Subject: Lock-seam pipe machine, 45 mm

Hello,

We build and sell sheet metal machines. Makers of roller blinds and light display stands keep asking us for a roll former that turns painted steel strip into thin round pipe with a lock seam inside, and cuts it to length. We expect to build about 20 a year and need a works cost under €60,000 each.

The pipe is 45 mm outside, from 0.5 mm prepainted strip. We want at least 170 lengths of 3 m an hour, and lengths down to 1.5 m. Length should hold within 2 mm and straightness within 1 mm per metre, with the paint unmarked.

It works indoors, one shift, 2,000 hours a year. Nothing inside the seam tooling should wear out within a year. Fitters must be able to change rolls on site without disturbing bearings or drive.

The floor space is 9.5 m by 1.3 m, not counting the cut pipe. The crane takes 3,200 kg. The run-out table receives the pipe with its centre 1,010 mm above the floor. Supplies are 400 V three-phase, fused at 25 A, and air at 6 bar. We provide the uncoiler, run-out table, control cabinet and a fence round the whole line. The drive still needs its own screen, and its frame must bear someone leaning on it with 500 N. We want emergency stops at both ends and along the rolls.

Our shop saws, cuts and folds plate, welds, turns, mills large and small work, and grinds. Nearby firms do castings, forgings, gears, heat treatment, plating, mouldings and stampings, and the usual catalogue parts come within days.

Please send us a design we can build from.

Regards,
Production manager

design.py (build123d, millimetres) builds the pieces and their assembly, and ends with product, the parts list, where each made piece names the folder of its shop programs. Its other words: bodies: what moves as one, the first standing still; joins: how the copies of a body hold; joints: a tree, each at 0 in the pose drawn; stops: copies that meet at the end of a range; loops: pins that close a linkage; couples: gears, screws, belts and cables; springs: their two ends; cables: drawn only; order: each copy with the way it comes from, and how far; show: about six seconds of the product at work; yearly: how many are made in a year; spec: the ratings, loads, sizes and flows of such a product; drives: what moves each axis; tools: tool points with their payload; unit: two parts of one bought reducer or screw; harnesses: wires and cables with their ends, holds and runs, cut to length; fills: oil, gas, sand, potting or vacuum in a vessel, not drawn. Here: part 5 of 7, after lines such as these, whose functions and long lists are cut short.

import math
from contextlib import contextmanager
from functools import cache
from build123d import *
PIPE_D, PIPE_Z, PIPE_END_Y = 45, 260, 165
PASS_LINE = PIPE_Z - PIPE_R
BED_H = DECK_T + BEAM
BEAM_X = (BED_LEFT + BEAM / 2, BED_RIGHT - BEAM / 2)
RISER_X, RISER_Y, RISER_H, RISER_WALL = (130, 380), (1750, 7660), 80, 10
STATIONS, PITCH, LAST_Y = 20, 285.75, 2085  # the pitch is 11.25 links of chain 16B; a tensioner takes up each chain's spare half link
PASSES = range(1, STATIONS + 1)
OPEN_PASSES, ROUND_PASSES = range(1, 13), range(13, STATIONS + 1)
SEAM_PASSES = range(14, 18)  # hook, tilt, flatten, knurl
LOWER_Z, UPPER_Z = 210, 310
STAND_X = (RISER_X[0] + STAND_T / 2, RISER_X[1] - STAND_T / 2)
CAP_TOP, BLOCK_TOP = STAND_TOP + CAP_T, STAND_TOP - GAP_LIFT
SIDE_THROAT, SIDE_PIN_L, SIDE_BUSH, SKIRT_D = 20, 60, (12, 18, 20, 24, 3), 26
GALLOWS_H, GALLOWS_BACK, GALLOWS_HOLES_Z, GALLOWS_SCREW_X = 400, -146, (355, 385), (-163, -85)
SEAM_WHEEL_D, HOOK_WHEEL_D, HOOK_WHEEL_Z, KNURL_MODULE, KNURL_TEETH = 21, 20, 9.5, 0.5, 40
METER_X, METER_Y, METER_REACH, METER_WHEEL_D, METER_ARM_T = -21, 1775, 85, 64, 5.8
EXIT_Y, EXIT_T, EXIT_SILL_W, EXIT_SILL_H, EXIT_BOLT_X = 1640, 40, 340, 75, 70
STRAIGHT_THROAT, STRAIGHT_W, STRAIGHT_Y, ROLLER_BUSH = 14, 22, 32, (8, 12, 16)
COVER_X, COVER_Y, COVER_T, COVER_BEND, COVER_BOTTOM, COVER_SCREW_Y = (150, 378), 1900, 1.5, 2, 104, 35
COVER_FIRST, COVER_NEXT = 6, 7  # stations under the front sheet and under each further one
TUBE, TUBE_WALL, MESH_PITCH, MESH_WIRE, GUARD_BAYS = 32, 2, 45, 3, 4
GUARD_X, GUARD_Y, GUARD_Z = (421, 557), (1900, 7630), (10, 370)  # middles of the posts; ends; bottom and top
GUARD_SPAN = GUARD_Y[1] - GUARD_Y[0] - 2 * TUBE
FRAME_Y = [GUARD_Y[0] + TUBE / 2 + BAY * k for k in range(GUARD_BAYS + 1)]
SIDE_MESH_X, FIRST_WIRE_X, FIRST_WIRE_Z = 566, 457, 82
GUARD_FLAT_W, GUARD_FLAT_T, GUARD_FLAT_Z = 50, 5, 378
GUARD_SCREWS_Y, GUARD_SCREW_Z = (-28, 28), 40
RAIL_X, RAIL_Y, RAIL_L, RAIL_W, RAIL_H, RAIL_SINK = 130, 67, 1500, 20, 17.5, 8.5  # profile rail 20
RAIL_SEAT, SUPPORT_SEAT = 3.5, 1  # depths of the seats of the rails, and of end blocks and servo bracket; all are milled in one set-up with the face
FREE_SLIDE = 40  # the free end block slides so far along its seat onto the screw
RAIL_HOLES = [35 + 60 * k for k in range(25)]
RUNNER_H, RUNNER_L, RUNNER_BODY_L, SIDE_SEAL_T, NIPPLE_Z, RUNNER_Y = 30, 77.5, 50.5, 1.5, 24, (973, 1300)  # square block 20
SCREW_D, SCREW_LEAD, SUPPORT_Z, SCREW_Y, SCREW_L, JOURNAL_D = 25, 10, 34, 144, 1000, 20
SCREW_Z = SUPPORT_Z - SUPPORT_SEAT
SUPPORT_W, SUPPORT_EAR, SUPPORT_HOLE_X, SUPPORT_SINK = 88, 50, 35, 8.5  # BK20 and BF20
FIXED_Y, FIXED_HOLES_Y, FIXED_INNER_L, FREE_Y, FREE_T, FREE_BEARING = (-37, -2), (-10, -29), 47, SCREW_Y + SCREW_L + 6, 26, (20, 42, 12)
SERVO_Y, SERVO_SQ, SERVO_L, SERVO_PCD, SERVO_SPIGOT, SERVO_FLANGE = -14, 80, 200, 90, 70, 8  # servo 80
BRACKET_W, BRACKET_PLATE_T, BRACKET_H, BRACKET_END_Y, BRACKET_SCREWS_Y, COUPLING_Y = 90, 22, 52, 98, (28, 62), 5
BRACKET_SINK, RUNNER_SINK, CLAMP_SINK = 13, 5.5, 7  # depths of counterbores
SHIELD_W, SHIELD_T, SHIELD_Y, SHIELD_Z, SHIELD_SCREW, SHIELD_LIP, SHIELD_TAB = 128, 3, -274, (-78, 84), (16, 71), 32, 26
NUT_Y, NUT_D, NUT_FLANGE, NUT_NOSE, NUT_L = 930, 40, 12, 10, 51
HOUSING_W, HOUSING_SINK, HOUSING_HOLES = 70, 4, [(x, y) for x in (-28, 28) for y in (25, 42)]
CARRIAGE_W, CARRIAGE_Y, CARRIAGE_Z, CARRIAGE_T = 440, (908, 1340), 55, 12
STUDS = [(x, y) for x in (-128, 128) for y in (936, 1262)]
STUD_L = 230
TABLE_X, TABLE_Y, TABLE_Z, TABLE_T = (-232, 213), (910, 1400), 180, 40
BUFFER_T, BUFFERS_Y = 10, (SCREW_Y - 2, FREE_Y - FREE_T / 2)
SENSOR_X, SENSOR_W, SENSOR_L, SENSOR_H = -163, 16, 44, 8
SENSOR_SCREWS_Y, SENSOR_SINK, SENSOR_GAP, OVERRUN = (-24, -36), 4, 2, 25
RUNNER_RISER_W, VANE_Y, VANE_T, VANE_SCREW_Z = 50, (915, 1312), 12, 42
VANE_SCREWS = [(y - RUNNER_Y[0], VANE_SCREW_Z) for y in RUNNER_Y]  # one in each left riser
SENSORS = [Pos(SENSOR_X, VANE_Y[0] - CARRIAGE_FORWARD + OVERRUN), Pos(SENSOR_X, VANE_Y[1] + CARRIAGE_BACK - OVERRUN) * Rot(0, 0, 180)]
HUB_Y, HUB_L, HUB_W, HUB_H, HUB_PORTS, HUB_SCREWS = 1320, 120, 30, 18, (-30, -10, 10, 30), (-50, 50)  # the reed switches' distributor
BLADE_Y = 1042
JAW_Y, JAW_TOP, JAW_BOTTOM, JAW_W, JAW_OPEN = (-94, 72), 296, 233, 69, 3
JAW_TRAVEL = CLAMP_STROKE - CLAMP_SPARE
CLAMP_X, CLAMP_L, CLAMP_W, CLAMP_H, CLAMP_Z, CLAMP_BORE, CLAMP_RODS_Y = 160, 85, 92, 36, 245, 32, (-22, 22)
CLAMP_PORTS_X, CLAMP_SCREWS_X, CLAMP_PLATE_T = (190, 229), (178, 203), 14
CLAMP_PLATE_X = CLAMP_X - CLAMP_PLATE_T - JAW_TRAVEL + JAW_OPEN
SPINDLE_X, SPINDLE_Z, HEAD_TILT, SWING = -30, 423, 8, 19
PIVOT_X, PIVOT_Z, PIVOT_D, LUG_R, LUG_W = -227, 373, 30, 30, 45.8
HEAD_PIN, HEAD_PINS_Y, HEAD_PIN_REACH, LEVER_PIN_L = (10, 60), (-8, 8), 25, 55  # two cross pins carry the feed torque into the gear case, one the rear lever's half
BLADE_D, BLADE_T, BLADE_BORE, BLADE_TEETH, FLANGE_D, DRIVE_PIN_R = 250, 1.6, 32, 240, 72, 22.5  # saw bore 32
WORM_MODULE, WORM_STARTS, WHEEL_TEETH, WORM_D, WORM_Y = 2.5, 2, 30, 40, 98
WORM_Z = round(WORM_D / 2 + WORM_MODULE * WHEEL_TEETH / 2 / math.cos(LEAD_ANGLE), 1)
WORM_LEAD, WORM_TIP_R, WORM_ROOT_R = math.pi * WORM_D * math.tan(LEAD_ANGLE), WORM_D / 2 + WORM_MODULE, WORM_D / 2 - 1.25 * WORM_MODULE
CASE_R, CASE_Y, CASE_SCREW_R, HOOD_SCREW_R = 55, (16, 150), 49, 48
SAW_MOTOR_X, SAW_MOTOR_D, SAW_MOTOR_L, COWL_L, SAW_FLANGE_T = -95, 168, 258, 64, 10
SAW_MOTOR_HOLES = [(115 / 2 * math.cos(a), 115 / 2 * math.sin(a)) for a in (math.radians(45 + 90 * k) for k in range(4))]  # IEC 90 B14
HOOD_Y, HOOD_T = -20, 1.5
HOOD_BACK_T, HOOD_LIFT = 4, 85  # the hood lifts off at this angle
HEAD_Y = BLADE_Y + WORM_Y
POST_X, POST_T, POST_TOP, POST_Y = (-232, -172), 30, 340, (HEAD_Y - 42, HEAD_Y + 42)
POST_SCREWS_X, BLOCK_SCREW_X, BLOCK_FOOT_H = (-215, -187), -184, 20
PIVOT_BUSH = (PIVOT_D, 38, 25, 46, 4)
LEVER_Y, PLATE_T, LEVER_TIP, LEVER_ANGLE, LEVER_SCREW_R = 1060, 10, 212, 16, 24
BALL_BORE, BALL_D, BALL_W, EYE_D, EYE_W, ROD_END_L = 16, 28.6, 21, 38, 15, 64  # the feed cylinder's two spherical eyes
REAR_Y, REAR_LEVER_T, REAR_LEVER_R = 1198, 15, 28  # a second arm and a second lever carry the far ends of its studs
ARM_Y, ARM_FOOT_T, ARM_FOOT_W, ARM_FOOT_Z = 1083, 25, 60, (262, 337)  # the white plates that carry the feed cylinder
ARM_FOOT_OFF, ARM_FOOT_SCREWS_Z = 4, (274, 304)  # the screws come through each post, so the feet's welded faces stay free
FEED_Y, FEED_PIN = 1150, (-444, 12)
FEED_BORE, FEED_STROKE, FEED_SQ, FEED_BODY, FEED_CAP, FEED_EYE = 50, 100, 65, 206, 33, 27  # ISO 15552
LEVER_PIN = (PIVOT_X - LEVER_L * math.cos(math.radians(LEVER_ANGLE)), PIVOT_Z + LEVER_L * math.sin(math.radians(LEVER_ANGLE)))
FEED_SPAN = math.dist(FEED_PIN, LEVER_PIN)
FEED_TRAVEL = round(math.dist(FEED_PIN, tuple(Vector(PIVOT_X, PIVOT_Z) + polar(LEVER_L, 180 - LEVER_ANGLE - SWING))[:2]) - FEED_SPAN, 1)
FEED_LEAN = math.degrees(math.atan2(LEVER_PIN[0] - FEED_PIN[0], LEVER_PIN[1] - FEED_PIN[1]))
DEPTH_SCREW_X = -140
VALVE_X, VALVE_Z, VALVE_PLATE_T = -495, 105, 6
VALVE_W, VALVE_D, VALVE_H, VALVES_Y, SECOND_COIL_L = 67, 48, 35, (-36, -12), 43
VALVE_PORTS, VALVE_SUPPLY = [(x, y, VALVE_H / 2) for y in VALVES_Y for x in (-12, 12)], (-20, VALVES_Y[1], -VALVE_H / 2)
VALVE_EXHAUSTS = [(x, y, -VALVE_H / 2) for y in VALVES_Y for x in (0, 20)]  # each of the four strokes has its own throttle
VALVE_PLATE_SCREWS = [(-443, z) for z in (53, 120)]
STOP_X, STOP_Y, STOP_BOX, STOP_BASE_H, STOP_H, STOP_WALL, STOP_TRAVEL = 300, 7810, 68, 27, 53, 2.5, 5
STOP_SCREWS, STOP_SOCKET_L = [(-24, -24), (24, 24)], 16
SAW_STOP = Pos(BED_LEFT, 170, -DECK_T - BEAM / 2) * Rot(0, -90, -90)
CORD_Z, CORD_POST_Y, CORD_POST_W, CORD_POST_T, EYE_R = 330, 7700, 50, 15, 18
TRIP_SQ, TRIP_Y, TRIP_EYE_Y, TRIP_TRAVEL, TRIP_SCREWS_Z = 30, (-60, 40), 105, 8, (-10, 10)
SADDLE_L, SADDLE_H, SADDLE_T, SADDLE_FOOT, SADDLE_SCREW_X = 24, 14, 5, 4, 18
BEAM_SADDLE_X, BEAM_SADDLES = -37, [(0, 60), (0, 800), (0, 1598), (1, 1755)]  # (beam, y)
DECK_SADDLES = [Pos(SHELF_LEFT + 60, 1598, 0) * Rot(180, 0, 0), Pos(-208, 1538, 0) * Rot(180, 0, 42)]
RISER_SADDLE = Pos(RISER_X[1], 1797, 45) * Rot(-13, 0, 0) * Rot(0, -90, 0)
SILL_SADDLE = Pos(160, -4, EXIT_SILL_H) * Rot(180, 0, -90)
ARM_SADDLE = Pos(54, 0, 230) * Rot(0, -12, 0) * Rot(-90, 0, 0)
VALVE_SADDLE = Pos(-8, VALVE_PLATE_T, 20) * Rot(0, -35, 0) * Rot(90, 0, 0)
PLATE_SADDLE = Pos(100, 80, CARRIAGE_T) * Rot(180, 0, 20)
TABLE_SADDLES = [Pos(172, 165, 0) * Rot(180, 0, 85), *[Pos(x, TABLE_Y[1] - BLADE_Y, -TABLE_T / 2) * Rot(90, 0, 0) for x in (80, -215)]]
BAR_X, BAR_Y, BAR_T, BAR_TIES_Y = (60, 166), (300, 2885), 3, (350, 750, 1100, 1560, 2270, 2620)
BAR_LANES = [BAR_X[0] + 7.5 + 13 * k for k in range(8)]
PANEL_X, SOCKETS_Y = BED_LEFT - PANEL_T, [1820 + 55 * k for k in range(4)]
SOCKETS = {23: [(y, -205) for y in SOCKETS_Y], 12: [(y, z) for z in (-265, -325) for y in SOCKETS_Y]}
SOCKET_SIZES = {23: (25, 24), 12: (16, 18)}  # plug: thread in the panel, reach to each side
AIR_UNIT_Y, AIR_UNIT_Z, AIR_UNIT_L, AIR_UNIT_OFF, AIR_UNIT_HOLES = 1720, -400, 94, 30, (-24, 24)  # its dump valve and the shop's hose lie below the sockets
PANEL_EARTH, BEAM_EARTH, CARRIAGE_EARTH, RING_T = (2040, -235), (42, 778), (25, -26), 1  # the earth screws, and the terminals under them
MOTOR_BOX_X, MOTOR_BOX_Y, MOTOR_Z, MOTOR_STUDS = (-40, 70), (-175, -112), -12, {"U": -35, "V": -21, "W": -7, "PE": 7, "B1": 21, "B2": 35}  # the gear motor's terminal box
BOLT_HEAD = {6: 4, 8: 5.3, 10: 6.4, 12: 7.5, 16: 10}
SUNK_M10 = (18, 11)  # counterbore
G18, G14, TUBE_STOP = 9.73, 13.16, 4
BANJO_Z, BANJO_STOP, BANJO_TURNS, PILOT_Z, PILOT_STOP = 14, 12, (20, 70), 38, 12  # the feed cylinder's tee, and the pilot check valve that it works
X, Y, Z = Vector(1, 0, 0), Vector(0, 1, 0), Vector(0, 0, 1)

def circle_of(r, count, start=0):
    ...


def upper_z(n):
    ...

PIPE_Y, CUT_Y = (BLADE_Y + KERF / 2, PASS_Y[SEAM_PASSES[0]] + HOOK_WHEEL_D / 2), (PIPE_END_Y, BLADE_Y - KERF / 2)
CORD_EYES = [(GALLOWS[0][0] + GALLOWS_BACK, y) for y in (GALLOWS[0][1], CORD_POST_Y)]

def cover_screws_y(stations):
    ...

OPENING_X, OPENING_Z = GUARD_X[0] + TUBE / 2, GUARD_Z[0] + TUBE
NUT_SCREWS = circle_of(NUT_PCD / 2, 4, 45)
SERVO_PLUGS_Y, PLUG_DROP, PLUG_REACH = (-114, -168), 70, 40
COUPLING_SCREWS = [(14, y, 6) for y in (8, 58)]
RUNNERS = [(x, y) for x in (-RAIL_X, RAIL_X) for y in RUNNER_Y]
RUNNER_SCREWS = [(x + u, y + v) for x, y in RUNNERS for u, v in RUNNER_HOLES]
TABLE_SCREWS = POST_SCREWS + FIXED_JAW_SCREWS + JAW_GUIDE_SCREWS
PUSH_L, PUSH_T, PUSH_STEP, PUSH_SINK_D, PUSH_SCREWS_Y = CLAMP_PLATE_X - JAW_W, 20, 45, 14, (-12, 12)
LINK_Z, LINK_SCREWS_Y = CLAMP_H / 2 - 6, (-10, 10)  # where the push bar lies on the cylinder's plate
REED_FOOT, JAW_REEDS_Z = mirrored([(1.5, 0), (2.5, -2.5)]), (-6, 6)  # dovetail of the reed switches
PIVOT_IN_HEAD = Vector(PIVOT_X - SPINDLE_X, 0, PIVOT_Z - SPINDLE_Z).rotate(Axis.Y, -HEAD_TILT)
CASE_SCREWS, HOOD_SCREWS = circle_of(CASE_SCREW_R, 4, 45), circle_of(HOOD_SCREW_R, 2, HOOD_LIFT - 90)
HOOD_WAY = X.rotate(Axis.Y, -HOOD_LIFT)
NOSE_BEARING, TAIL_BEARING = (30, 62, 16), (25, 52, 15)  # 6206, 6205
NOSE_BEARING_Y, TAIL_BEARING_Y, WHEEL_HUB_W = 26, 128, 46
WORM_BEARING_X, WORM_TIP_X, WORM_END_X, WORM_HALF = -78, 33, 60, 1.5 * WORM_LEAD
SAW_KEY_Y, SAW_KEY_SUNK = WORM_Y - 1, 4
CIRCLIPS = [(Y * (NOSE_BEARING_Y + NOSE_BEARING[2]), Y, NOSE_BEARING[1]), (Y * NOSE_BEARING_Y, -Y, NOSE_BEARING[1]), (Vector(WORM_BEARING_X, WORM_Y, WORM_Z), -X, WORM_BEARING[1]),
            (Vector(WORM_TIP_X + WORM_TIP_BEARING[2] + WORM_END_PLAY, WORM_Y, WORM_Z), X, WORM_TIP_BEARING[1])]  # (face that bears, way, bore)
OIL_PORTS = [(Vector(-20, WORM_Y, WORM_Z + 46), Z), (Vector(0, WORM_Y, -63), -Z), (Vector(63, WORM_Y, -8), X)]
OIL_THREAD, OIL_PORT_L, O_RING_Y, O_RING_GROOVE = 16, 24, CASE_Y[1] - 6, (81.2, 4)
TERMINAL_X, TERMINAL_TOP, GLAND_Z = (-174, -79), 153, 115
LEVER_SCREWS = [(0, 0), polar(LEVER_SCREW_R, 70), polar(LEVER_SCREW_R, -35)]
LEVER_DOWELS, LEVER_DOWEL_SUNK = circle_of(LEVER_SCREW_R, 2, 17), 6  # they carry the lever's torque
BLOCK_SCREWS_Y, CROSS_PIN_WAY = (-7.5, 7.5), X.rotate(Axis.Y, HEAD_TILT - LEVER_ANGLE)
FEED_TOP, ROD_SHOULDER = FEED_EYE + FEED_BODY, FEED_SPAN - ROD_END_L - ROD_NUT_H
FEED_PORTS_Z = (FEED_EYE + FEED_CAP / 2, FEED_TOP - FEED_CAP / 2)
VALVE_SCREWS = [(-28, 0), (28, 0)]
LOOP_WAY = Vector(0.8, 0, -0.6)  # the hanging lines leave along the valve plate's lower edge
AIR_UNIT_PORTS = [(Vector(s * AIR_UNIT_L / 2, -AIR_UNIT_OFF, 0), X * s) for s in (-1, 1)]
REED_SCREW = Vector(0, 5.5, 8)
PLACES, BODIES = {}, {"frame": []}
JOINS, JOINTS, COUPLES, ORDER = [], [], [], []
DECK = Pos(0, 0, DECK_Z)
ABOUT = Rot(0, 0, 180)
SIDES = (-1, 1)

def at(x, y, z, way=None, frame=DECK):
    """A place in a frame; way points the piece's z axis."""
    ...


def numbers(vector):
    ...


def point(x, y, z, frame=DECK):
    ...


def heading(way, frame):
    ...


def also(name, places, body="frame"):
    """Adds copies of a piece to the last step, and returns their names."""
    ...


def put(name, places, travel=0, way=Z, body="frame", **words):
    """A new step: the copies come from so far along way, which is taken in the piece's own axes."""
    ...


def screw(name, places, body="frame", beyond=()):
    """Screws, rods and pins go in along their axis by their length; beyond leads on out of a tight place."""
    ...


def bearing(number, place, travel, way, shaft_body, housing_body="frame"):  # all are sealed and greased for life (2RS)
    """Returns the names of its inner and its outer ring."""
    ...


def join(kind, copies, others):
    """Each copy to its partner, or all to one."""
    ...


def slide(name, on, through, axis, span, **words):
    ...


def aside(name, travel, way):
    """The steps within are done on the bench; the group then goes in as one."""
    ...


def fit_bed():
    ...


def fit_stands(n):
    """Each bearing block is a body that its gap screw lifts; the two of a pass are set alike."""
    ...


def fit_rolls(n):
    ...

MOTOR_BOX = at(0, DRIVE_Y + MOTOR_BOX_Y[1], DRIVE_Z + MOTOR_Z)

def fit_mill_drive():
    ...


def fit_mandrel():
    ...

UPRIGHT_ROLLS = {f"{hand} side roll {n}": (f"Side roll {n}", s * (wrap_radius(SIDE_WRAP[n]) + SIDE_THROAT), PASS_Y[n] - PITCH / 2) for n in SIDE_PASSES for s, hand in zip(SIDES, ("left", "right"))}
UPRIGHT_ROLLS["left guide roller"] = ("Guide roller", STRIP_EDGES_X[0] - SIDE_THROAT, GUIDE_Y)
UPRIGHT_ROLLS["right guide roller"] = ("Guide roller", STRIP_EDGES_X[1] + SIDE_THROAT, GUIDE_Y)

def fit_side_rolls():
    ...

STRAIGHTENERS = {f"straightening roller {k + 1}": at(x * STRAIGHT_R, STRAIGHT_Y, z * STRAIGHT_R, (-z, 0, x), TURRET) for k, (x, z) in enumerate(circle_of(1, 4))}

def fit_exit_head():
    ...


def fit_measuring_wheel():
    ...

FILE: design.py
def fit_carriage_axis():
    seats = at(0, 0, -SUPPORT_SEAT)

    def on_axis(y, way=None):
        return at(0, y, SCREW_Z, way)

    def screw_support(holes_y):
        screw("Cap screw M8x55", [at(s * SUPPORT_HOLE_X, y, SUPPORT_EAR - SUPPORT_SINK, frame=seats) for s in SIDES for y in holes_y])

    put("Rail", [at(s * RAIL_X, RAIL_Y, -RAIL_SEAT) for s in SIDES], 20)
    screw("Cap screw M5x20", [at(s * RAIL_X, RAIL_Y + y, RAIL_H - RAIL_SINK - RAIL_SEAT) for s in SIDES for y in RAIL_HOLES])
    for x, y in RUNNERS[::-1]:  # each block's nipple points to its own end of the carriage
        place = at(x, y, -RAIL_SEAT) * (ABOUT if y == RUNNER_Y[0] else Rot())
        put("Runner block", [place], body="carriage", path=[[0, -y, 0]])
        also("Runner end cap", [place], "carriage")
    fixed = put("Fixed support", [on_axis(SCREW_Y)], 20)
    also("Fixed support sleeve", [on_axis(SCREW_Y, -Y)], "ball screw")
    screw_support([SCREW_Y + y for y in FIXED_HOLES_Y])
    join("glue", put("Buffer", [on_axis(BUFFERS_Y[0], Y)], 10), fixed)
    spindle = put("Ball screw", [on_axis(SCREW_Y)], 110, Y, "ball screw")
    also("Ball nut", [on_axis(NUT_Y)], "carriage")
    put("Ring nut M20", [on_axis(SCREW_Y - FIXED_INNER_L, -Y)], 45, body="ball screw")
    put("Nut housing", [on_axis(NUT_Y)], 240, Y, "carriage")
    for x, z in NUT_SCREWS:
        screw("Cap screw M6x25", [at(x, NUT_Y - NUT_FLANGE, SCREW_Z + z, -Y)], "carriage", [Y * -10, X * x, Z * 100])
    with aside("free support", FREE_SLIDE, Y):
        free = put("Free support", [on_axis(FREE_Y)])
        ring, _ = bearing(6004, on_axis(SCREW_Y + SCREW_L, Y), 25, Z, "ball screw")
        join("glue", put("Buffer", [on_axis(BUFFERS_Y[1], -Y)], 10), free)
    join("press", [ring], spindle)
    join("snap", put("Shaft circlip", [on_axis(SCREW_Y + SCREW_L + FREE_BEARING[2], Y)], 15, body="ball screw"), spindle)
    screw_support([FREE_Y])

    put("Servo bracket", [seats], 100, -Y)
    screw("Cap screw M8x50", [at(s * SUPPORT_HOLE_X, y, BRACKET_H - BRACKET_SINK, frame=seats) for s in SIDES for y in BRACKET_SCREWS_Y])
    coupling = put("Coupling", [on_axis(COUPLING_Y)], 90, -Y, "ball screw")
    put("Servo case", [on_axis(SERVO_Y)], 40, -Y)
    join("clamp", 2 * coupling, spindle + also("Servo shaft", [on_axis(SERVO_Y)], "ball screw"))
    screw("Cap screw M5x16", [at(*p, frame=on_axis(COUPLING_Y)) for p in COUPLING_SCREWS], "ball screw")
    screw("Cap screw M6x16", [at(x, SERVO_Y - SERVO_FLANGE, SCREW_Z + z, -Y) for x, z in circle_of(SERVO_PCD / 2, 4, 45)])
    put("Servo plug", SERVO_PLUGS, 10, -Z)
    put("Servo shield", [seats], 165)
    screw("Cap screw M5x12", [at(s * SHIELD_SCREW[0], SERVO_Y + BRACKET_PLATE_T + SHIELD_T, SHIELD_SCREW[1], Y, seats) for s in SIDES])

    top = CARRIAGE_Z + CARRIAGE_T
    put("Runner riser", [at(x, y, RUNNER_H - RAIL_SEAT) for x, y in RUNNERS], 20, body="carriage")
    put("Limit vane", [VANE], 10, -X, "carriage")
    screw("Cap screw M5x20", [at(-VANE_T, y, z, -X, VANE) for y, z in VANE_SCREWS], "carriage")
    put("Limit sensor", [DECK * place for place in SENSORS], 10)
    screw("Cap screw M3x10", [at(0, y, SENSOR_H - SENSOR_SINK, frame=DECK * place) for place in SENSORS for y in SENSOR_SCREWS_Y])
    put("Carriage plate", [at(0, CARRIAGE_Y[0], CARRIAGE_Z)], 20, body="carriage")
    screw("Cap screw M5x40", [at(x, y, top - RUNNER_SINK) for x, y in RUNNER_SCREWS], "carriage")
    screw("Cap screw M6x20", [at(x, NUT_Y + y, top) for x, y in HOUSING_HOLES], "carriage")
    screw("Threaded rod M16x230", [at(x, y, CARRIAGE_Z + STUD_L) for x, y in STUDS], "carriage")
    put("Thin nut M16", [at(x, y, TABLE_Z - TABLE_T, -Z) for x, y in STUDS], 160, -Z, "carriage")


VANE, HUB = at(-RAIL_X - RUNNER_RISER_W / 2, RUNNER_Y[0], 0), at(TABLE_X[0], HUB_Y, TABLE_Z - TABLE_T / 2)
SERVO_PLUGS = [at(0, SERVO_Y + y, SCREW_Z - SERVO_SQ / 2 - 2) * Rot(0, 0, 130) for y in SERVO_PLUGS_Y]
CLAMP_PORTS = [at(x, BLADE_Y - CLAMP_W / 2, CLAMP_Z, -Y) for x in CLAMP_PORTS_X]
JAW_REEDS = [at(CLAMP_X + 50 + x, BLADE_Y + CLAMP_W / 2, CLAMP_Z + z) * Rot(0, 90, 0) for x, z in zip((0, JAW_TRAVEL), JAW_REEDS_Z)]


def fit_table():
    with aside("table", 150, Z):
        put("Table", [at(0, BLADE_Y, TABLE_Z)], body="carriage")
        put("Fixed jaw", [at(0, BLADE_Y, PIPE_Z)], 20, body="carriage")
        put("Jaw guide", [at(0, BLADE_Y, PIPE_Z)], 125, body="carriage")
        put("Pivot post", [at(PIVOT_X, y, TABLE_Z) for y in POST_Y], 20, body="carriage")
        screw("Cap screw M10x50", [at(x, BLADE_Y + y, TABLE_Z - TABLE_T + SUNK_M10[1], -Z) for x, y in TABLE_SCREWS], "carriage")
    put("Flange nut M16", [at(x, y, TABLE_Z) for x, y in STUDS], 110, body="carriage")
    put("Sensor hub", [HUB], 10, -X, "carriage")
    screw("Cap screw M4x10", [at(-3, y, 0, -X, HUB) for y in HUB_SCREWS], "carriage", [X * -10])
    put("Moving jaw", [at(JAW_OPEN, BLADE_Y, PIPE_Z)], body="jaw", path=[[80, 0, 0], [0, 0, 120]])
    put("Push bar", [at(JAW_W, BLADE_Y, CLAMP_Z)], 20, X, "jaw")
    put("Cap screw M8x40", [at(JAW_W + 25, BLADE_Y + y, CLAMP_Z, X) for y in PUSH_SCREWS_Y], 100, body="jaw")
    put("Cylinder seat", [at(CLAMP_X, BLADE_Y, TABLE_Z)], 20, body="carriage")
    put("Clamp cylinder body", [at(CLAMP_X, BLADE_Y, CLAMP_Z)], 100, X, "carriage")
    also("Clamp cylinder rods", [at(CLAMP_PLATE_X, BLADE_Y, CLAMP_Z)], "jaw")
    also("Jaw reed switch", JAW_REEDS, "carriage")
    screw("Set screw M2x8", [at(*REED_SCREW, Y, place) for place in JAW_REEDS], "carriage")
    screw("Cap screw M6x90", [at(x, BLADE_Y, CLAMP_Z + CLAMP_H / 2 - CLAMP_SINK) for x in CLAMP_SCREWS_X], "carriage")
    screw("Cap screw M5x16", [at(CLAMP_PLATE_X + CLAMP_PLATE_T / 2, BLADE_Y + y, CLAMP_Z + CLAMP_H / 2 + 1) for y in LINK_SCREWS_Y], "jaw")
    put("Small fitting", CLAMP_PORTS, 10, body="carriage")
    with aside("depth screw", 30, Z):
        put("Hex bolt M12x180", [at(DEPTH_SCREW_X, HEAD_Y, PIVOT_Z - LUG_R - BOLT_HEAD[12])], body="carriage")
        put("Nut M12", [at(DEPTH_SCREW_X, HEAD_Y, TABLE_Z)], 40, -Z, "carriage")
    for y, out in zip(POST_Y, SIDES):
        eye = put("Pivot block", [at(PIVOT_X, y, PIVOT_Z)], 20, body="carriage")
        screw("Cap screw M8x35", [at(BLOCK_SCREW_X, y + v, POST_TOP + BLOCK_FOOT_H) for v in BLOCK_SCREWS_Y], "carriage")
        join("press", put("Pivot bush", [at(PIVOT_X, y - out * (POST_T / 2 + PIVOT_BUSH[4]), PIVOT_Z, Y * out)], 23, -Z, "carriage"), eye)


HEAD = at(SPINDLE_X, BLADE_Y, SPINDLE_Z) * Rot(0, HEAD_TILT, 0)
WORM = at(0, WORM_Y, WORM_Z, frame=HEAD)
SAW_MOTOR = at(SAW_MOTOR_X, 0, 0, frame=WORM)


def fit_saw_head():
    def on_spindle(y, way=None):
        return at(0, y, 0, way, HEAD)

    (front, back), clips = CASE_Y, [at(*start, way, HEAD) for start, way, _ in CIRCLIPS]
    with aside("saw head", 150, Z):
        case = put("Gear case", [HEAD], body="saw head")
        join("snap", put("Circlip", clips[:1], 35, -Z, "saw head"), case)
        nose, _ = bearing(6206, on_spindle(NOSE_BEARING_Y, Y), 35, -Z, "blade", "saw head")
        join("snap", put("Circlip", clips[1:2], 20, body="saw head"), case)
        join("press", put("Spindle seal", [on_spindle(front, Y)], 10, -Z, "saw head"), case)
        spindle = put("Spindle", [HEAD], 150, -Y, "blade")
        put("Nose spacer", [on_spindle(NOSE_BEARING_Y + NOSE_BEARING[2], Y)], 120, body="blade")
        put("Key 8x7x40", [at(0, SAW_KEY_Y, NOSE_BEARING[0] / 2 - SAW_KEY_SUNK, frame=HEAD) * Rot(0, 0, 90)], body="blade", path=[heading(Z * 6, HEAD), [0, 80, 0]])
        put("Worm wheel", [on_spindle(WORM_Y)], 80, Y, "blade")
        put("Tail spacer", [on_spindle(WORM_Y + WHEEL_HUB_W / 2, Y)], 50, body="blade")
        tail, _ = bearing(6205, on_spindle(TAIL_BEARING_Y, Y), 35, Z, "blade", "saw head")
        join("press", [nose, tail], spindle)
        put("Ring nut M25", [on_spindle(TAIL_BEARING_Y + TAIL_BEARING[2], Y)], 20, body="blade")
        with aside("case cover", 35, Y):
            put("Case cover", [HEAD], body="saw head")
            put("Cover seal", [on_spindle(O_RING_Y, Y)], 20, -Z, "saw head")
        screw("Cap screw M6x20", [at(x, back + 8, z, Y, HEAD) for x, z in CASE_SCREWS], "saw head")

        worm = put("Worm", [WORM], 150, -X, "worm", lead=round(WORM_LEAD, 4), at=numbers(WORM.position))
        neck, _ = bearing(6007, at(WORM_BEARING_X, 0, 0, X, WORM), 35, -Z, "worm", "saw head")
        tip, _ = bearing(6204, at(WORM_TIP_X, 0, 0, X, WORM), 35, Z, "worm", "saw head")
        join("press", [tip, neck], worm)
        join("snap", put("Tip circlip", clips[3:], 20, body="saw head"), case)
        join("press", put("Sealing cap", [at(WORM_END_X, 0, 0, X, WORM)], 12, body="saw head"), case)
        join("snap", put("Circlip", clips[2:3], 20, body="saw head"), case)
        join("press", put("Worm seal", [at(WORM_BEARING_X - 11, 0, 0, X, WORM)], 20, -Z, "saw head"), case)
        put("Saw motor case", [SAW_MOTOR], 55, -X, "saw head")
        for name, body in (("Saw motor cowl", "saw head"), ("Saw terminal box", "saw head"), ("Saw motor shaft", "worm")):
            also(name, [SAW_MOTOR], body)
        for y, z in SAW_MOTOR_HOLES:
            screw("Hex bolt M8x20", [at(SAW_FLANGE_T, y, z, X, SAW_MOTOR)], "saw head")
        for name, (middle, out) in zip(("Oil plug", "Drain plug", "Sight glass"), OIL_PORTS):
            put(name, [at(*middle, out, HEAD)], 14, body="saw head")

        with aside("hood", 110, heading(HOOD_WAY, HEAD)):
            hood = put("Hood back", [on_spindle(front - HOOD_BACK_T)], body="saw head")
            band = join("weld", put("Hood band", [on_spindle(HOOD_Y + HOOD_T)], 25, -Y, "saw head"), hood)
            join("weld", put("Hood front", [on_spindle(HOOD_Y)], 10, -Y, "saw head"), band)
        screw("Hex bolt M6x12", [at(x, front - HOOD_BACK_T, z, -Y, HEAD) for x, z in HOOD_SCREWS], "saw head")
        join("press", screw("Dowel 8x16", [at(s * DRIVE_PIN_R, BLADE_T / 2 + 7, 0, -Y, HEAD) for s in SIDES], "blade"), spindle)
        put("Blade", [HEAD], body="blade", path=[[0, -10, 0], heading(Z * -BLADE_D, HEAD)])
        put("Blade flange", [HEAD], 25, -Y, "blade")
        put("Washer M12", [on_spindle(-13, -Y)], 10, body="blade")
        screw("Cap screw M12x30", [on_spindle(-15.5, -Y)], "blade")  # the two pins key blade and flange, so no drag reaches it


PIVOT = at(PIVOT_X, 0, PIVOT_Z) * Rot(0, LEVER_ANGLE, 0)
FEED = at(FEED_PIN[0], FEED_Y, FEED_PIN[1]) * Rot(0, FEED_LEAN, 0)
FEED_PORTS = [at(-FEED_SQ / 2, 0, z, frame=FEED) * Rot(0, -90, turn) for z, turn in zip(FEED_PORTS_Z, (0, 180))]
BANJO_PORTS = [at(BANJO_STOP, 0, BANJO_Z, X, port * Rot(0, 0, turn)) for port, turn in zip(FEED_PORTS, BANJO_TURNS)]
PILOT_PORTS = [at(PILOT_STOP, 0, PILOT_Z, X, port) for port in FEED_PORTS]
REEDS = [at(FEED_SQ / 2 - 3, 0, FEED_EYE + FEED_CAP + 20 + z, frame=FEED) * Rot(0, 0, -90) for z in (0, FEED_TRAVEL)]
VALVES = at(VALVE_X, ARM_Y + PLATE_T, VALVE_Z)
VALVE_OUTLETS, VALVE_INLET = [at(*port, Z, VALVES) for port in VALVE_PORTS], at(*VALVE_SUPPLY, -Z, VALVES)

def fit_saw_feed():
    (x, z), (lever_x, lever_z) = FEED_PIN, LEVER_PIN

    def fit_arm(name, y, post_y, way, beyond=()):
        with aside(name.lower() + " with foot", 40, way):
            arm = put(name, [at(x, y, z)], body="carriage")
            join("weld", put("Arm foot", [at(POST_X[0], post_y + ARM_FOOT_OFF, ARM_FOOT_Z[0])], 10, X, "carriage"), arm)
        screw("Cap screw M10x65", [at(POST_X[1] - SUNK_M10[1], post_y, v, X) for v in ARM_FOOT_SCREWS_Z], "carriage", beyond)

    shaft = put("Pivot shaft", [at(0, HEAD_Y, 0, frame=PIVOT)], 120, -Y, "saw head")
    pins = put("Pull dowel 10x60", [at(PIVOT_IN_HEAD.X + HEAD_PIN_REACH, WORM_Y + y, PIVOT_IN_HEAD.Z, -X, HEAD) for y in HEAD_PINS_Y], 60, body="saw head")
    join("press", join("press", pins, shaft), ["Gear case-1"])
    join("press", put("Dowel 8x16", [at(u, LEVER_Y + PLATE_T - LEVER_DOWEL_SUNK, v, Y, PIVOT) for u, v in LEVER_DOWELS], 12, -Z, "saw head"), shaft)
    with aside("feed lever", 130, -Y):
        lever = put("Feed lever", [at(0, LEVER_Y, 0, frame=PIVOT)], body="saw head")
        join("weld", put("Lever stud", [at(lever_x, FEED_Y, lever_z)], 15, Y, "saw head"), lever)
    screw("Cap screw M8x20", [at(u, LEVER_Y, v, -Y, PIVOT) for u, v in LEVER_SCREWS], "saw head")
    fit_arm("Cylinder arm", ARM_Y, POST_Y[0], -X, (X * (SUNK_M10[1] + 1), Y * -100, Z * 400))
    put("Valve plate", [VALVES], 10, Y, "carriage")
    screw("Cap screw M6x16", [at(u, ARM_Y + PLATE_T + VALVE_PLATE_T, v, Y) for u, v in VALVE_PLATE_SCREWS], "carriage")
    screw("Earth screw M6x8", [at(CARRIAGE_EARTH[0], VALVE_PLATE_T + RING_T, CARRIAGE_EARTH[1], Y, VALVES)], "carriage")
    put("Valve block", [VALVES], 20, -Y, "carriage")
    screw("Cap screw M4x55", [at(u, -VALVE_D, v, -Y, VALVES) for u, v in VALVE_SCREWS], "carriage")
    put("Fitting", VALVE_OUTLETS, 10, body="carriage")
    put("Fitting", [VALVE_INLET], 10, body="carriage")
    put("Exhaust throttle", [at(*port, -Z, VALVES) for port in VALVE_EXHAUSTS], 10, body="carriage")
    put("Cylinder stud", [at(x, FEED_Y, z)], 35, Y, "carriage")
    put("Flange nut M12", [at(x, ARM_Y, z, -Y)], 25, body="carriage")
    with aside("feed cylinder", 125, Y):
        put("Feed cylinder body", [FEED], body="feed cylinder")
        also("Feed cylinder rod", [FEED], "feed rod")
        also("Feed cylinder ball", [FEED], "carriage")
        also("Reed switch", REEDS, "feed cylinder")
        screw("Set screw M2x8", [at(*REED_SCREW, Y, place) for place in REEDS], "feed cylinder")
        put("Rod nut", [at(0, 0, ROD_SHOULDER, frame=FEED)], 35, body="feed rod")
        put("Rod eye", [at(0, 0, FEED_SPAN, frame=FEED)], 35, body="feed rod")
        also("Rod eye ball", [at(0, 0, FEED_SPAN, frame=FEED)], "saw head")
        for name, port in zip(("Tee fitting", "Pilot check valve"), FEED_PORTS):
            put(name, [port], 10, body="feed cylinder")
    for body, (u, v) in (("carriage", FEED_PIN), ("saw head", LEVER_PIN)):
        put("Eye spacer", [at(u, FEED_Y + BALL_W / 2, v, Y)], 75, body=body)
    fit_arm("Rear arm", REAR_Y, POST_Y[1], Y)
    put("Flange nut M12", [at(x, REAR_Y + PLATE_T, z, Y)], 20, body="carriage")
    lever = put("Rear lever", [at(0, REAR_Y, 0, frame=PIVOT)], 40, Y, "saw head")
    put("Flange nut M12", [at(lever_x, REAR_Y + REAR_LEVER_T, lever_z, Y)], 20, body="saw head")
    pin = put("Dowel 8x55", [at(*(Y * (REAR_Y + REAR_LEVER_T / 2) - CROSS_PIN_WAY * LEVER_PIN_L / 2), CROSS_PIN_WAY, PIVOT)], 60, body="saw head")
    join("press", 2 * pin, shaft + lever)


def fit_covers():
    first = LAST_Y
    for name, stations in (("Front mill cover", COVER_FIRST), ("Mill cover", COVER_NEXT), ("Mill cover", COVER_NEXT)):
        put(name, [at(0, first, CAP_TOP)], 370)
        screw("Button screw M6x12", [at(STAND_X[1], first + y, CAP_TOP + COVER_T) for y in cover_screws_y(stations)])
        first += stations * PITCH


def fit_guard():
    (inner, outer), (bottom, top), start = GUARD_X, GUARD_Z, GUARD_Y[0] + TUBE
    ends, low, high = (FRAME_Y[0], FRAME_Y[-1]), bottom + TUBE / 2, top - TUBE / 2
    with aside("chain guard", 460, Z):
        low_rail = put("Guard rail", [at(outer, start, low)])
        middles = join("weld", put("Guard middle post", [at(outer, y, bottom + TUBE) for y in FRAME_Y[1:-1]], 10), low_rail)
        high_rail = put("Guard rail", [at(outer, start, high)], 10)
        join("weld", middles, high_rail)
        corners = put("Guard end post", [at(outer, y, bottom) for y in ends], 40, X)
        for corner in corners:
            join("weld", low_rail + high_rail, [corner])
        join("weld", put("Guard post cap", [at(outer, y, top - TUBE_WALL) for y in ends], 10), corners)
        high_ties = join("weld", put("Guard tie", [at((inner + outer) / 2, y, high) for y in FRAME_Y], 10, -X), [corners[0], *high_rail * len(middles), corners[1]])
        low_ties = join("weld", put("Guard tie", [at((inner + outer) / 2, y, low) for y in ends], 10, -X), corners)
        posts = join("weld", put("Guard inner post", [at(inner, y, bottom) for y in FRAME_Y], 10, -X), high_ties)
        join("weld", low_ties, [posts[0], posts[-1]])
        join("weld", put("Guard pad", [at(RISER_X[1], y, GUARD_SCREW_Z) for y in FRAME_Y], 10, -X), posts)
        flat = put("Guard flat", [at(inner, GUARD_Y[0], GUARD_FLAT_Z)], 10)
        webs = put("Guard web", [at(OPENING_X, y + TUBE / 2, GUARD_FLAT_Z) for y in FRAME_Y[:-1]], 10, X)
        join("weld", posts + webs, flat)
        join("weld", 2 * webs, posts[:-1] + posts[1:])
        sides = put("Side mesh", [at(SIDE_MESH_X, y + TUBE / 2, OPENING_Z) for y in FRAME_Y[:-1]], 15, X)  # the wires' ends are tack welded
        join("weld", join("weld", sides, low_rail), high_rail)
        join("weld", high_ties + high_rail + webs, put("Top mesh", [at(OPENING_X, FRAME_Y[0], top + MESH_WIRE / 2)], 10))
        for y, out, corner, low_tie in zip(ends, SIDES, corners, low_ties):
            join("weld", [corner, low_tie], put("End mesh", [at(OPENING_X, y, OPENING_Z)], 25, Y * out))
    screw("Cap screw M10x35", [at(inner - TUBE / 2, y + v, GUARD_SCREW_Z, X) for y in FRAME_Y for v in GUARD_SCREWS_Y])


STOPS = {"stop button": at(STOP_X, STOP_Y, 0), "saw stop button": DECK * SAW_STOP}
TRIP = at(METER_X + GALLOWS_BACK, METER_Y, CORD_Z)


def fit_emergency_stops():
    for body, place in STOPS.items():
        box = put("Stop base", [place], 10) + also("Stop button", [at(0, 0, STOP_H, frame=place)], body)
        screw("Cap screw M4x10", [at(x, y, STOP_WALL, frame=place) for x, y in STOP_SCREWS], beyond=[heading(Z * STOP_H, place)])
        JOINTS.append(slide(body, "frame", numbers(place.position), heading(-Z, place), (0, STOP_TRAVEL), holds_by=box[::-1]))
    put("Trip switch", [TRIP], 10, -X)
    also("Trip plunger", [at(-TRIP_SQ / 2, 0, 0, frame=TRIP)], "trip plunger")
    screw("Cap screw M4x40", [at(-TRIP_SQ, 0, z, -X, TRIP) for z in TRIP_SCREWS_Z])
    put("Eye bolt", [at(x, y, CORD_Z) * Rot(0, -90, 0) for x, y in CORD_EYES], 15)


SADDLES = [*[at(BEAM_X[beam] + BEAM_SADDLE_X, y, -BED_H) for beam, y in BEAM_SADDLES],
           *[DECK * place for place in (*DECK_SADDLES, RISER_SADDLE)], at(0, EXIT_Y, 0) * SILL_SADDLE,
           at(FEED_PIN[0], ARM_Y, FEED_PIN[1]) * ARM_SADDLE, VALVES * VALVE_SADDLE, at(0, CARRIAGE_Y[0], CARRIAGE_Z) * PLATE_SADDLE,
           *[at(0, BLADE_Y, TABLE_Z) * place for place in TABLE_SADDLES]]
ON_DECK, BY_RAIL, ON_RISER, ON_SILL, ON_ARM, BEHIND_VALVES, ON_PLATE, BY_CLAMP, BEHIND_TABLE, AT_CORNER = range(len(BEAM_SADDLES) + 1, len(SADDLES) + 1)


def fit_saddles():
    for number, place in enumerate(SADDLES, 1):
        body = "carriage" if number >= ON_ARM else "frame"
        put("Cable saddle", [place], 10, -Z, body)
        screw("Button screw M5x10", [at(SADDLE_SCREW_X, 0, -SADDLE_FOOT, -Z, place)], body)


AIR_UNIT = at(PANEL_X, AIR_UNIT_Y, AIR_UNIT_Z) * Rot(0, 0, -90)
AIR_INLET, AIR_OUTLET = (at(*middle, out, AIR_UNIT) for middle, out in AIR_UNIT_PORTS)


def fit_service_panel():
    for plug, (_, reach) in SOCKET_SIZES.items():
        put(f"Panel socket M{plug}", [at(PANEL_X, y, z, -X) for y, z in SOCKETS[plug]], reach + 1)
    screw("Earth screw M6x8", [at(PANEL_X - RING_T, *PANEL_EARTH, -X)])
    screw("Earth screw M6x8", [at(BEAM_X[0] + BEAM_EARTH[0], BEAM_EARTH[1], -BED_H - RING_T, -Z)])
    with aside("air unit", 20, -X):
        put("Air unit", [AIR_UNIT])
        put("Dump valve", [AIR_INLET], 10)
        put("Fitting", [AIR_OUTLET], 10)
    screw("Button screw M5x10", [at(0, -4, z, -Y, AIR_UNIT) for z in AIR_UNIT_HOLES])


def thread_the_line():
    put("Strip", [at(0, 0, PASS_LINE)], in_place="threaded")
    put("Pipe", [at(0, PIPE_Y[0], PIPE_Z)], PIPE_Y[1], -Y, "pipe")
    put("Cut length", [at(0, CUT_Y[0], PIPE_Z)], 150, -Y, "pipe")


fit_bed()
for station in PASSES:
    fit_stands(station)
    fit_rolls(station)
fit_mill_drive()
fit_mandrel()
fit_side_rolls()
fit_exit_head()
fit_measuring_wheel()
fit_carriage_axis()
fit_table()
fit_saw_head()
fit_saw_feed()
fit_covers()
fit_guard()
fit_saddles()
fit_service_panel()
fit_emergency_stops()
thread_the_line()


def placed(name, piece):
    return [place * piece for place in PLACES[name]]


# ---------------------------------------------------------------- product

BLUE, ORANGE, WHITE, BLACK = "#0a64b4 paint", "#f4501e paint", "#e6e6e4 paint", "black paint"
MILD, C45, ROLL_STEEL, BLACKENED = "mild steel S235", "steel C45", "bearing steel 100Cr6", "blackened steel"
STANDARDS = {"Cap screw": "ISO4762", "Button screw": "ISO7380", "Hex bolt": "ISO4017", "Set screw": "ISO4026", "Nut": "ISO4032",
             "Thin nut": "ISO4035", "Washer": "ISO7089", "Threaded rod": "ROD", "Bearing": "BEARING"}


def made(material, finish, *names, **words):
    return {name: {"folder": name.lower().replace(" ", "_"), "material": material, "finish": finish, **words} for name in names}


def bought(what, material, finish, grams=None, threads=None, **words):
    return {"bought": what, "material": material, "finish": finish, **({"grams": grams} if grams else {}), **({"threads": threads} if threads else {}), **words}


def tapped(d, pitch, starts, way, length, male=False):
    return [{"male": male, "d": d, "pitch": pitch, "from": numbers(p), "to": numbers(Vector(p) + way * length)} for p in starts]


GEAR_MOTOR = "cycloidal gear motor 4 kW with spring brake, 400 V, 85 rpm, 430 N m, foot mounted, shaft 40"
SERVO = "AC servo motor 80 flange, 1 kW, 3000 rpm, 3.2 N m"
SAW_MOTOR_NAME = "three-phase motor IEC 90 B14, 1.5 kW, 400 V, 1420 rpm, with lead"
GUIDE = "linear guide 20, rail 1500 with two square blocks of 17.8 kN"
BALL_SCREW = "ball screw and nut 25 x 10, rolled, thread 1000"
FIXED_SUPPORT = "thrust end block BK20 with angular contact pair"
CLAMP_CYLINDER = "twin-rod air cylinder 32 x 10 with two reed switches 24 V, 960 N at 6 bar"
FEED_CYLINDER = "ISO air cylinder 50 x 100 with extended rod, spherical rear eye and two reed switches 24 V, 1178 N at 6 bar"
ROD_END = "female rod end M16 x 1.5, right-hand, bore 16, 28.5 kN"
VALVE_PAIR = "pair of 5/2 solenoid valves G1/4, one bistable with two coils and detent, one with spring return, common lead, 24 V, 3 x 3 W"
STOP_NAME = "mushroom stop button in its box with socket M12, latching, 2 NC, 24 V 3 A"
TRIP_NAME = "rope pull switch with tensioner for 10 m of cord, latching, 2 NC, 24 V 3 A, with lead"
ENCODER_NAME = "incremental encoder 38, shaft 6, 1000 pulses, 24 V, with lead"

MILL_SPEED, BLADE_SPEED = 55 * 6, 1420 * 6 * WORM_STARTS / WHEEL_TEETH  # degrees a second
PIPE_PER_DEGREE = math.radians(PASS_LINE - LOWER_Z)
# What the work turns, with its rolling radius; negative where it turns backward about its axis.
IDLERS = {**{f"upper shaft {n}": PASS_LINE - upper_z(n) for n in OPEN_PASSES},
          **{body: math.copysign(SIDE_THROAT, x) for body, (_, x, _) in UPRIGHT_ROLLS.items()},
          **{f"{kind} wheel {n}": s * SEAM_WHEEL_D / 2 for n in SEAM_PASSES for kind, s in zip(("backing", "seam"), SIDES)},
          **dict.fromkeys(STRAIGHTENERS, STRAIGHT_THROAT), "measuring wheel": -METER_WHEEL_D / 2}


def mouth(copy, by, place, z=0):
    """The end of a line that leaves along the place's z axis."""
    return {"on": copy, "by": by, "at": point(0, 0, z, place), "out": heading(Z, place)}


def tie(copy, spot, along):
    return {"tie": copy, "at": point(*spot), "along": numbers(Vector(along).normalized())}


def over(number, d, way=-X, side=0):
    """A tie that holds a line on a saddle, or at one side of it."""
    place = SADDLES[number - 1]
    return {"tie": f"Cable saddle-{number}", "at": point(0, side * (d + SADDLE_T) / 2, (SADDLE_T if side else -d) / 2 - SADDLE_H, place), "along": heading(way, place)}


def tied_along(copy, x, z, places_y, way):
    """A row of ties, with the free lengths between them."""
    ties = [tie(copy, (x, y, z), way) for y in places_y]
    return ties[:1] + [item for a, b, hold in zip(places_y, places_y[1:], ties[1:]) for item in (round(abs(b - a) + 1), hold)]


def on_bar(lane, d, places_y, way=Y):
    return tied_along("Cable bar-1", BAR_LANES[lane], -BED_H - BAR_T - d / 2, places_y, way)


def in_gland(number, place):
    return {"by": f"Gland M20-{number}", "at": point(0, 0, 10, place), "along": heading(Z, place)}


def panel_plug(plug, number, poles):
    place, (_, reach) = at(PANEL_X, *SOCKETS[plug][number - 1], X), SOCKET_SIZES[plug]
    return mouth(f"Panel socket M{plug}-{number}", f"M{plug} {poles}", place, reach) | {"keyed": f"insert coded {number}"}


def earth_ring(copy, spot, out, axis):
    return {"on": copy, "by": "ring M6", "at": spot, "out": numbers(out), "row": numbers(axis)}


def hub_plug(number):
    return mouth("Sensor hub-1", "M8 3", at(-HUB_H, HUB_PORTS[number - 1], 0, -X, HUB)) | {"keyed": f"marker sleeve {number}"}


def stop_plug(number):
    return mouth(f"Stop base-{number}", "M12 4", at(0, -STOP_BOX / 2, STOP_BASE_H / 2, -Y, PLACES["Stop base"][number - 1]), STOP_SOCKET_L)


def servo_plug(number, poles):
    return mouth("Servo case-1", f"M23 {poles}", at(0, PLUG_REACH, -PLUG_DROP, Y, SERVO_PLUGS[number - 1])) | {"drawn": f"Servo plug-{number}"}


def cores(nets, amps, first=None, second=None):
    """The cores of a cable; its pins count from 1 where they are not given."""
    pins = [str(k + 1) for k in range(len(nets))]
    colours = CORE_COLOURS["PE" if "PE" in nets else len(nets)]
    return [[*core, amps * (core[0] != "PE")] for core in zip(nets, first or pins, second or pins, colours)]


def phases(motor):
    return [f"{motor} {phase}" for phase in "UVW"] + ["PE"]


def harness(name, start, *way):
    """Each run of the way is a free length, the places that it is led through, and the tie or end that it reaches."""
    holds, runs = {}, [{"via": [f"{name} start"]}]
    for item in way[:-1]:
        if isinstance(item, dict):
            hold = f"tie {len(holds) + 1}"
            holds[hold] = item
            runs[-1]["via"].append(hold)
            runs.append({"via": [hold]})
        else:
            runs[-1]["via"].append(point(*item) if isinstance(item, tuple) else item)
    runs[-1]["via"].append(f"{name} end")
    return {"name": name, "ends": {f"{name} start": start, f"{name} end": way[-1]}, "holds": holds, "runs": runs}


def line(name, kind, d, *way, **words):
    """One hose or cable."""
    return harness(name, *way) | {"cables": [{"kind": kind, "d": d, "from": f"{name} start", "to": f"{name} end", **words}]}


def earth_wire(name, size, *way):
    return harness(name, *way) | {"wires": [["PE", f"{name} start.1", f"{name} end.1", f"{size} green-yellow"]]}


def bundled(name, *lines):
    """Lines that share ties, and the runs between them, as one harness."""
    bundle, ties = {"name": name, "ends": {}, "runs": [], "cables": [], "wires": []}, []
    for single in lines:
        ties += [hold for hold in single["holds"].values() if hold not in ties]
        renamed = {key: f"tie {ties.index(hold) + 1}" for key, hold in single["holds"].items()}
        runs = [{"via": [renamed.get(item, item) if isinstance(item, str) else item for item in run["via"]]} for run in single["runs"]]
        bundle["runs"] += [run for run in runs if run not in bundle["runs"]]
        bundle["ends"] |= single["ends"]
        for key in ("cables", "wires"):
            bundle[key] += single.get(key, [])
    return bundle | {"holds": {f"tie {number}": hold for number, hold in enumerate(ties, 1)}}


def sensor_lead(signal, start, *way):
    return line(f"{signal} lead", "3x0.14 black robot cable", 3.5, start, *way, cores=cores(("+24V", "0V", signal), 0.02, second="134"))


HOSE = ("red PU hose 10x6.5", 10)
DIN_47100 = ("white", "brown", "green", "yellow", "grey", "pink", "blue", "red")
CORE_COLOURS = {"PE": ("brown", "black", "grey", "green-yellow", "blue"), 3: ("brown", "blue", "black"), 4: ("brown", "white", "blue", "black"),
                5: ("brown", "white", "blue", "black", "grey"), 6: DIN_47100, 8: DIN_47100}
MOTOR_TERMINALS = mouth("Gear motor case-1", "ring M5", at(MOTOR_BOX_X[0] + 28, -24, 0, X, MOTOR_BOX)) | {
    "row": numbers(-Y), "pins": {pin: point(MOTOR_BOX_X[0] + 28, -24, z, MOTOR_BOX) for pin, z in MOTOR_STUDS.items()}}
# All lines of the carriage hang in one loop, from the valve plate to the beam
UNDER_VALVES = [tie("Valve plate-1", (-543.5, 1096, 35), LOOP_WAY), 77]
CARRIAGE_LOOP = [tie("Valve plate-1", (-486, 1096, -13.5), LOOP_WAY - Z / 5), 1020, (-425, 1085, -100), (-400, 1050, -250), (-340, 930, -440), (-280, 820, -260), over(2, 20, X)]
GUARD_TIES_Y = [FRAME_Y[0] + MESH_PITCH * k for k in reversed(range(1, GUARD_SPAN // MESH_PITCH - 2, 3))]  # in every third gap of the mesh

# The cabinet stands apart, and its cables plug into the outside of the service panel. It takes 400 V three-phase, 17 A, and makes 24 V, 2 A.
#   mill motor 8.2 A: inverter, Mill motor cable              saw motor 3.5 A: contactor, Saw motor cable
#   servo 4.5 A: servo drive, Servo power and feedback cable  length encoder: counter input, Encoder cable
#   mill brake 0.3 A, shut by its springs: rectifier and relay, Mill motor cable
#   stop buttons and trip cord: safety relay, Stop cable, Saw stop cable and Trip cable. It cuts the saw motor and the saw's valve at once; the inverter brakes
#     the mill, and the carriage keeps pace with shut jaws while the head rises. After 1.5 s, or on loss of supply, all is cut and braked until it is reset
#   valves 3 x 0.13 A: outputs, Valve cable                   front limit, rear limit and home: inputs, their leads
#   head up, head down, jaw shut, jaw open: inputs, their leads to the sensor hub, then Sensor cable
#   earth: a core of each motor's cable, Carriage earth wire to the bed, and Earth lead from there
#   protection: isolator and fuses of 25 A; breakers of 16 A for the inverter, 6 A for the servo drive and 2 A for 24 V; motor breaker set to 3.5 A for the saw
# Shop air comes at 6 bar: dump valve, air unit, Air supply hose, valves. Without current, the saw's valve springs back and raises the head.
# The jaw's valve is bistable and stays as it is, so the pipe takes the carriage along; its opening coil is only fed while Head up is on.
# Without air, the pilot check valve on the feed cylinder holds the head up; only pressure in the Saw down hose opens it.
HARNESSES = [
    bundled(
        "Jaw hoses",
        line("Jaw open hose", *HOSE, mouth("Fitting-1", "fitting", VALVE_OUTLETS[0], TUBE_STOP),
             830, (-500, 1040, 225), (-470, 1015, 245), (-418, 985, 217), (-358, 965, 170), (-294, 955, 126), (-191, 955, 91), (-60, 975, 84), over(ON_PLATE, 17, X, 1),
             390, (180, 885, 95), (194, 875, 158), (192, 900, 220), mouth("Small fitting-1", "fitting", CLAMP_PORTS[0], TUBE_STOP)),
        line("Jaw close hose", *HOSE, mouth("Fitting-2", "fitting", VALVE_OUTLETS[1], TUBE_STOP),
             705, (-461, 1065, 200), (-397, 1065, 219), (-310, 1060, 180), (-230, 1060, 122), (-69, 1040, 105), over(ON_PLATE, 17, X, 1),
             415, (205, 897, 95), (227, 880, 160), (232, 910, 222), mouth("Small fitting-2", "fitting", CLAMP_PORTS[1], TUBE_STOP)),
    ),
    line("Saw down hose", *HOSE, mouth("Fitting-3", "fitting", VALVE_OUTLETS[2], TUBE_STOP),
         285, (-492, 1120, 200), (-477, 1168, 150), mouth("Tee fitting-1", "fitting", BANJO_PORTS[0])),
    line("Saw up hose", *HOSE, mouth("Fitting-4", "fitting", VALVE_OUTLETS[3], TUBE_STOP),
         142, (-476, 1088, 200), mouth("Pilot check valve-1", "fitting", BANJO_PORTS[1])),
    line("Saw pilot hose", "black PU hose 4x2.5", 4, mouth("Tee fitting-1", "fitting", PILOT_PORTS[0]), 150, mouth("Pilot check valve-1", "fitting", PILOT_PORTS[1])),
    bundled(
        "Carriage loom",
        line("Air supply hose", *HOSE, mouth("Fitting-5", "fitting", VALVE_INLET, TUBE_STOP), 108, *CARRIAGE_LOOP,
             435, (10, 890, -160), *on_bar(1, 10, BAR_TIES_Y[2:3]), 735, (-70, 1370, -285), mouth("Fitting-6", "fitting", AIR_OUTLET, TUBE_STOP)),
        line("Saw motor cable", "4x1.5 black robot cable", 9, mouth("Saw terminal box-1", "lead", at(TERMINAL_X[1] + 19, -9.6, GLAND_Z - 7.2, (0, -0.8, -0.6), SAW_MOTOR)),
             530, (-158, 1062, 555), (-170, 1038, 505), (-192, 1036, 439), (-215, 1038, 364), (-246, 1040, 305), over(ON_ARM, 9), 280, (-540, 1085, 205),
             tie("Valve plate-1", (-597.5, 1096, 110), -Z), 104, *UNDER_VALVES, *CARRIAGE_LOOP,
             455, (20, 885, -160), *on_bar(2, 9, BAR_TIES_Y[2:4]), 382, (35, 1745, -185), panel_plug(23, 1, 4), cores=cores(phases("Saw"), 3.5)),
        line("Valve cable", "5x0.5 grey robot cable", 6, mouth("Valve block-1", "lead", at(-VALVE_W / 2 - 28, VALVES_Y[0], -14, -Z, VALVES)), 137, *CARRIAGE_LOOP,
             470, (32, 878, -160), *on_bar(3, 6, BAR_TIES_Y[2:4]), 532, (45, 1830, -235), panel_plug(12, 3, 5), cores=cores(("Shut jaw", "Saw valve", "0V", "PE", "Open jaw"), 0.26)),
        line("Sensor cable", "6x0.25 grey robot cable", 6, mouth("Sensor hub-1", "lead", at(-HUB_H / 2, -HUB_L / 2, 0, -Y, HUB)),
             235, (-265, 1150, 152), tie("Valve plate-1", (-363, 1099, 148), -X), 146, over(BEHIND_VALVES, 6), 125, *UNDER_VALVES, *CARRIAGE_LOOP,
             425, (0, 895, -160), *on_bar(0, 6, BAR_TIES_Y[2:4]), 457, (15, 1785, -240), panel_plug(12, 2, 8),
             cores=cores(("+24V", "0V", "Head up", "Head down", "Jaw shut", "Jaw open"), 0.08)),
        earth_wire("Carriage earth wire", "4 mm2 flex", earth_ring("Valve plate-1", point(CARRIAGE_EARTH[0], VALVE_PLATE_T, CARRIAGE_EARTH[1], VALVES), -X, Y),
                   140, (-522, 1106, 50), *CARRIAGE_LOOP, 80, earth_ring("Beam-1", point(BEAM_X[0] + BEAM_EARTH[0], BEAM_EARTH[1], -BED_H), -X, -Z)),
    ),
    sensor_lead("Head up", mouth("Reed switch-1", "lead", at(0, 6, 0, Y, REEDS[0])), 245, (-345, 1185, 90), (-345, 1255, 140), hub_plug(1)),
    sensor_lead("Head down", mouth("Reed switch-2", "lead", at(0, 6, 0, Y, REEDS[1])), 255, (-350, 1185, 140), (-360, 1275, 162), hub_plug(2)),
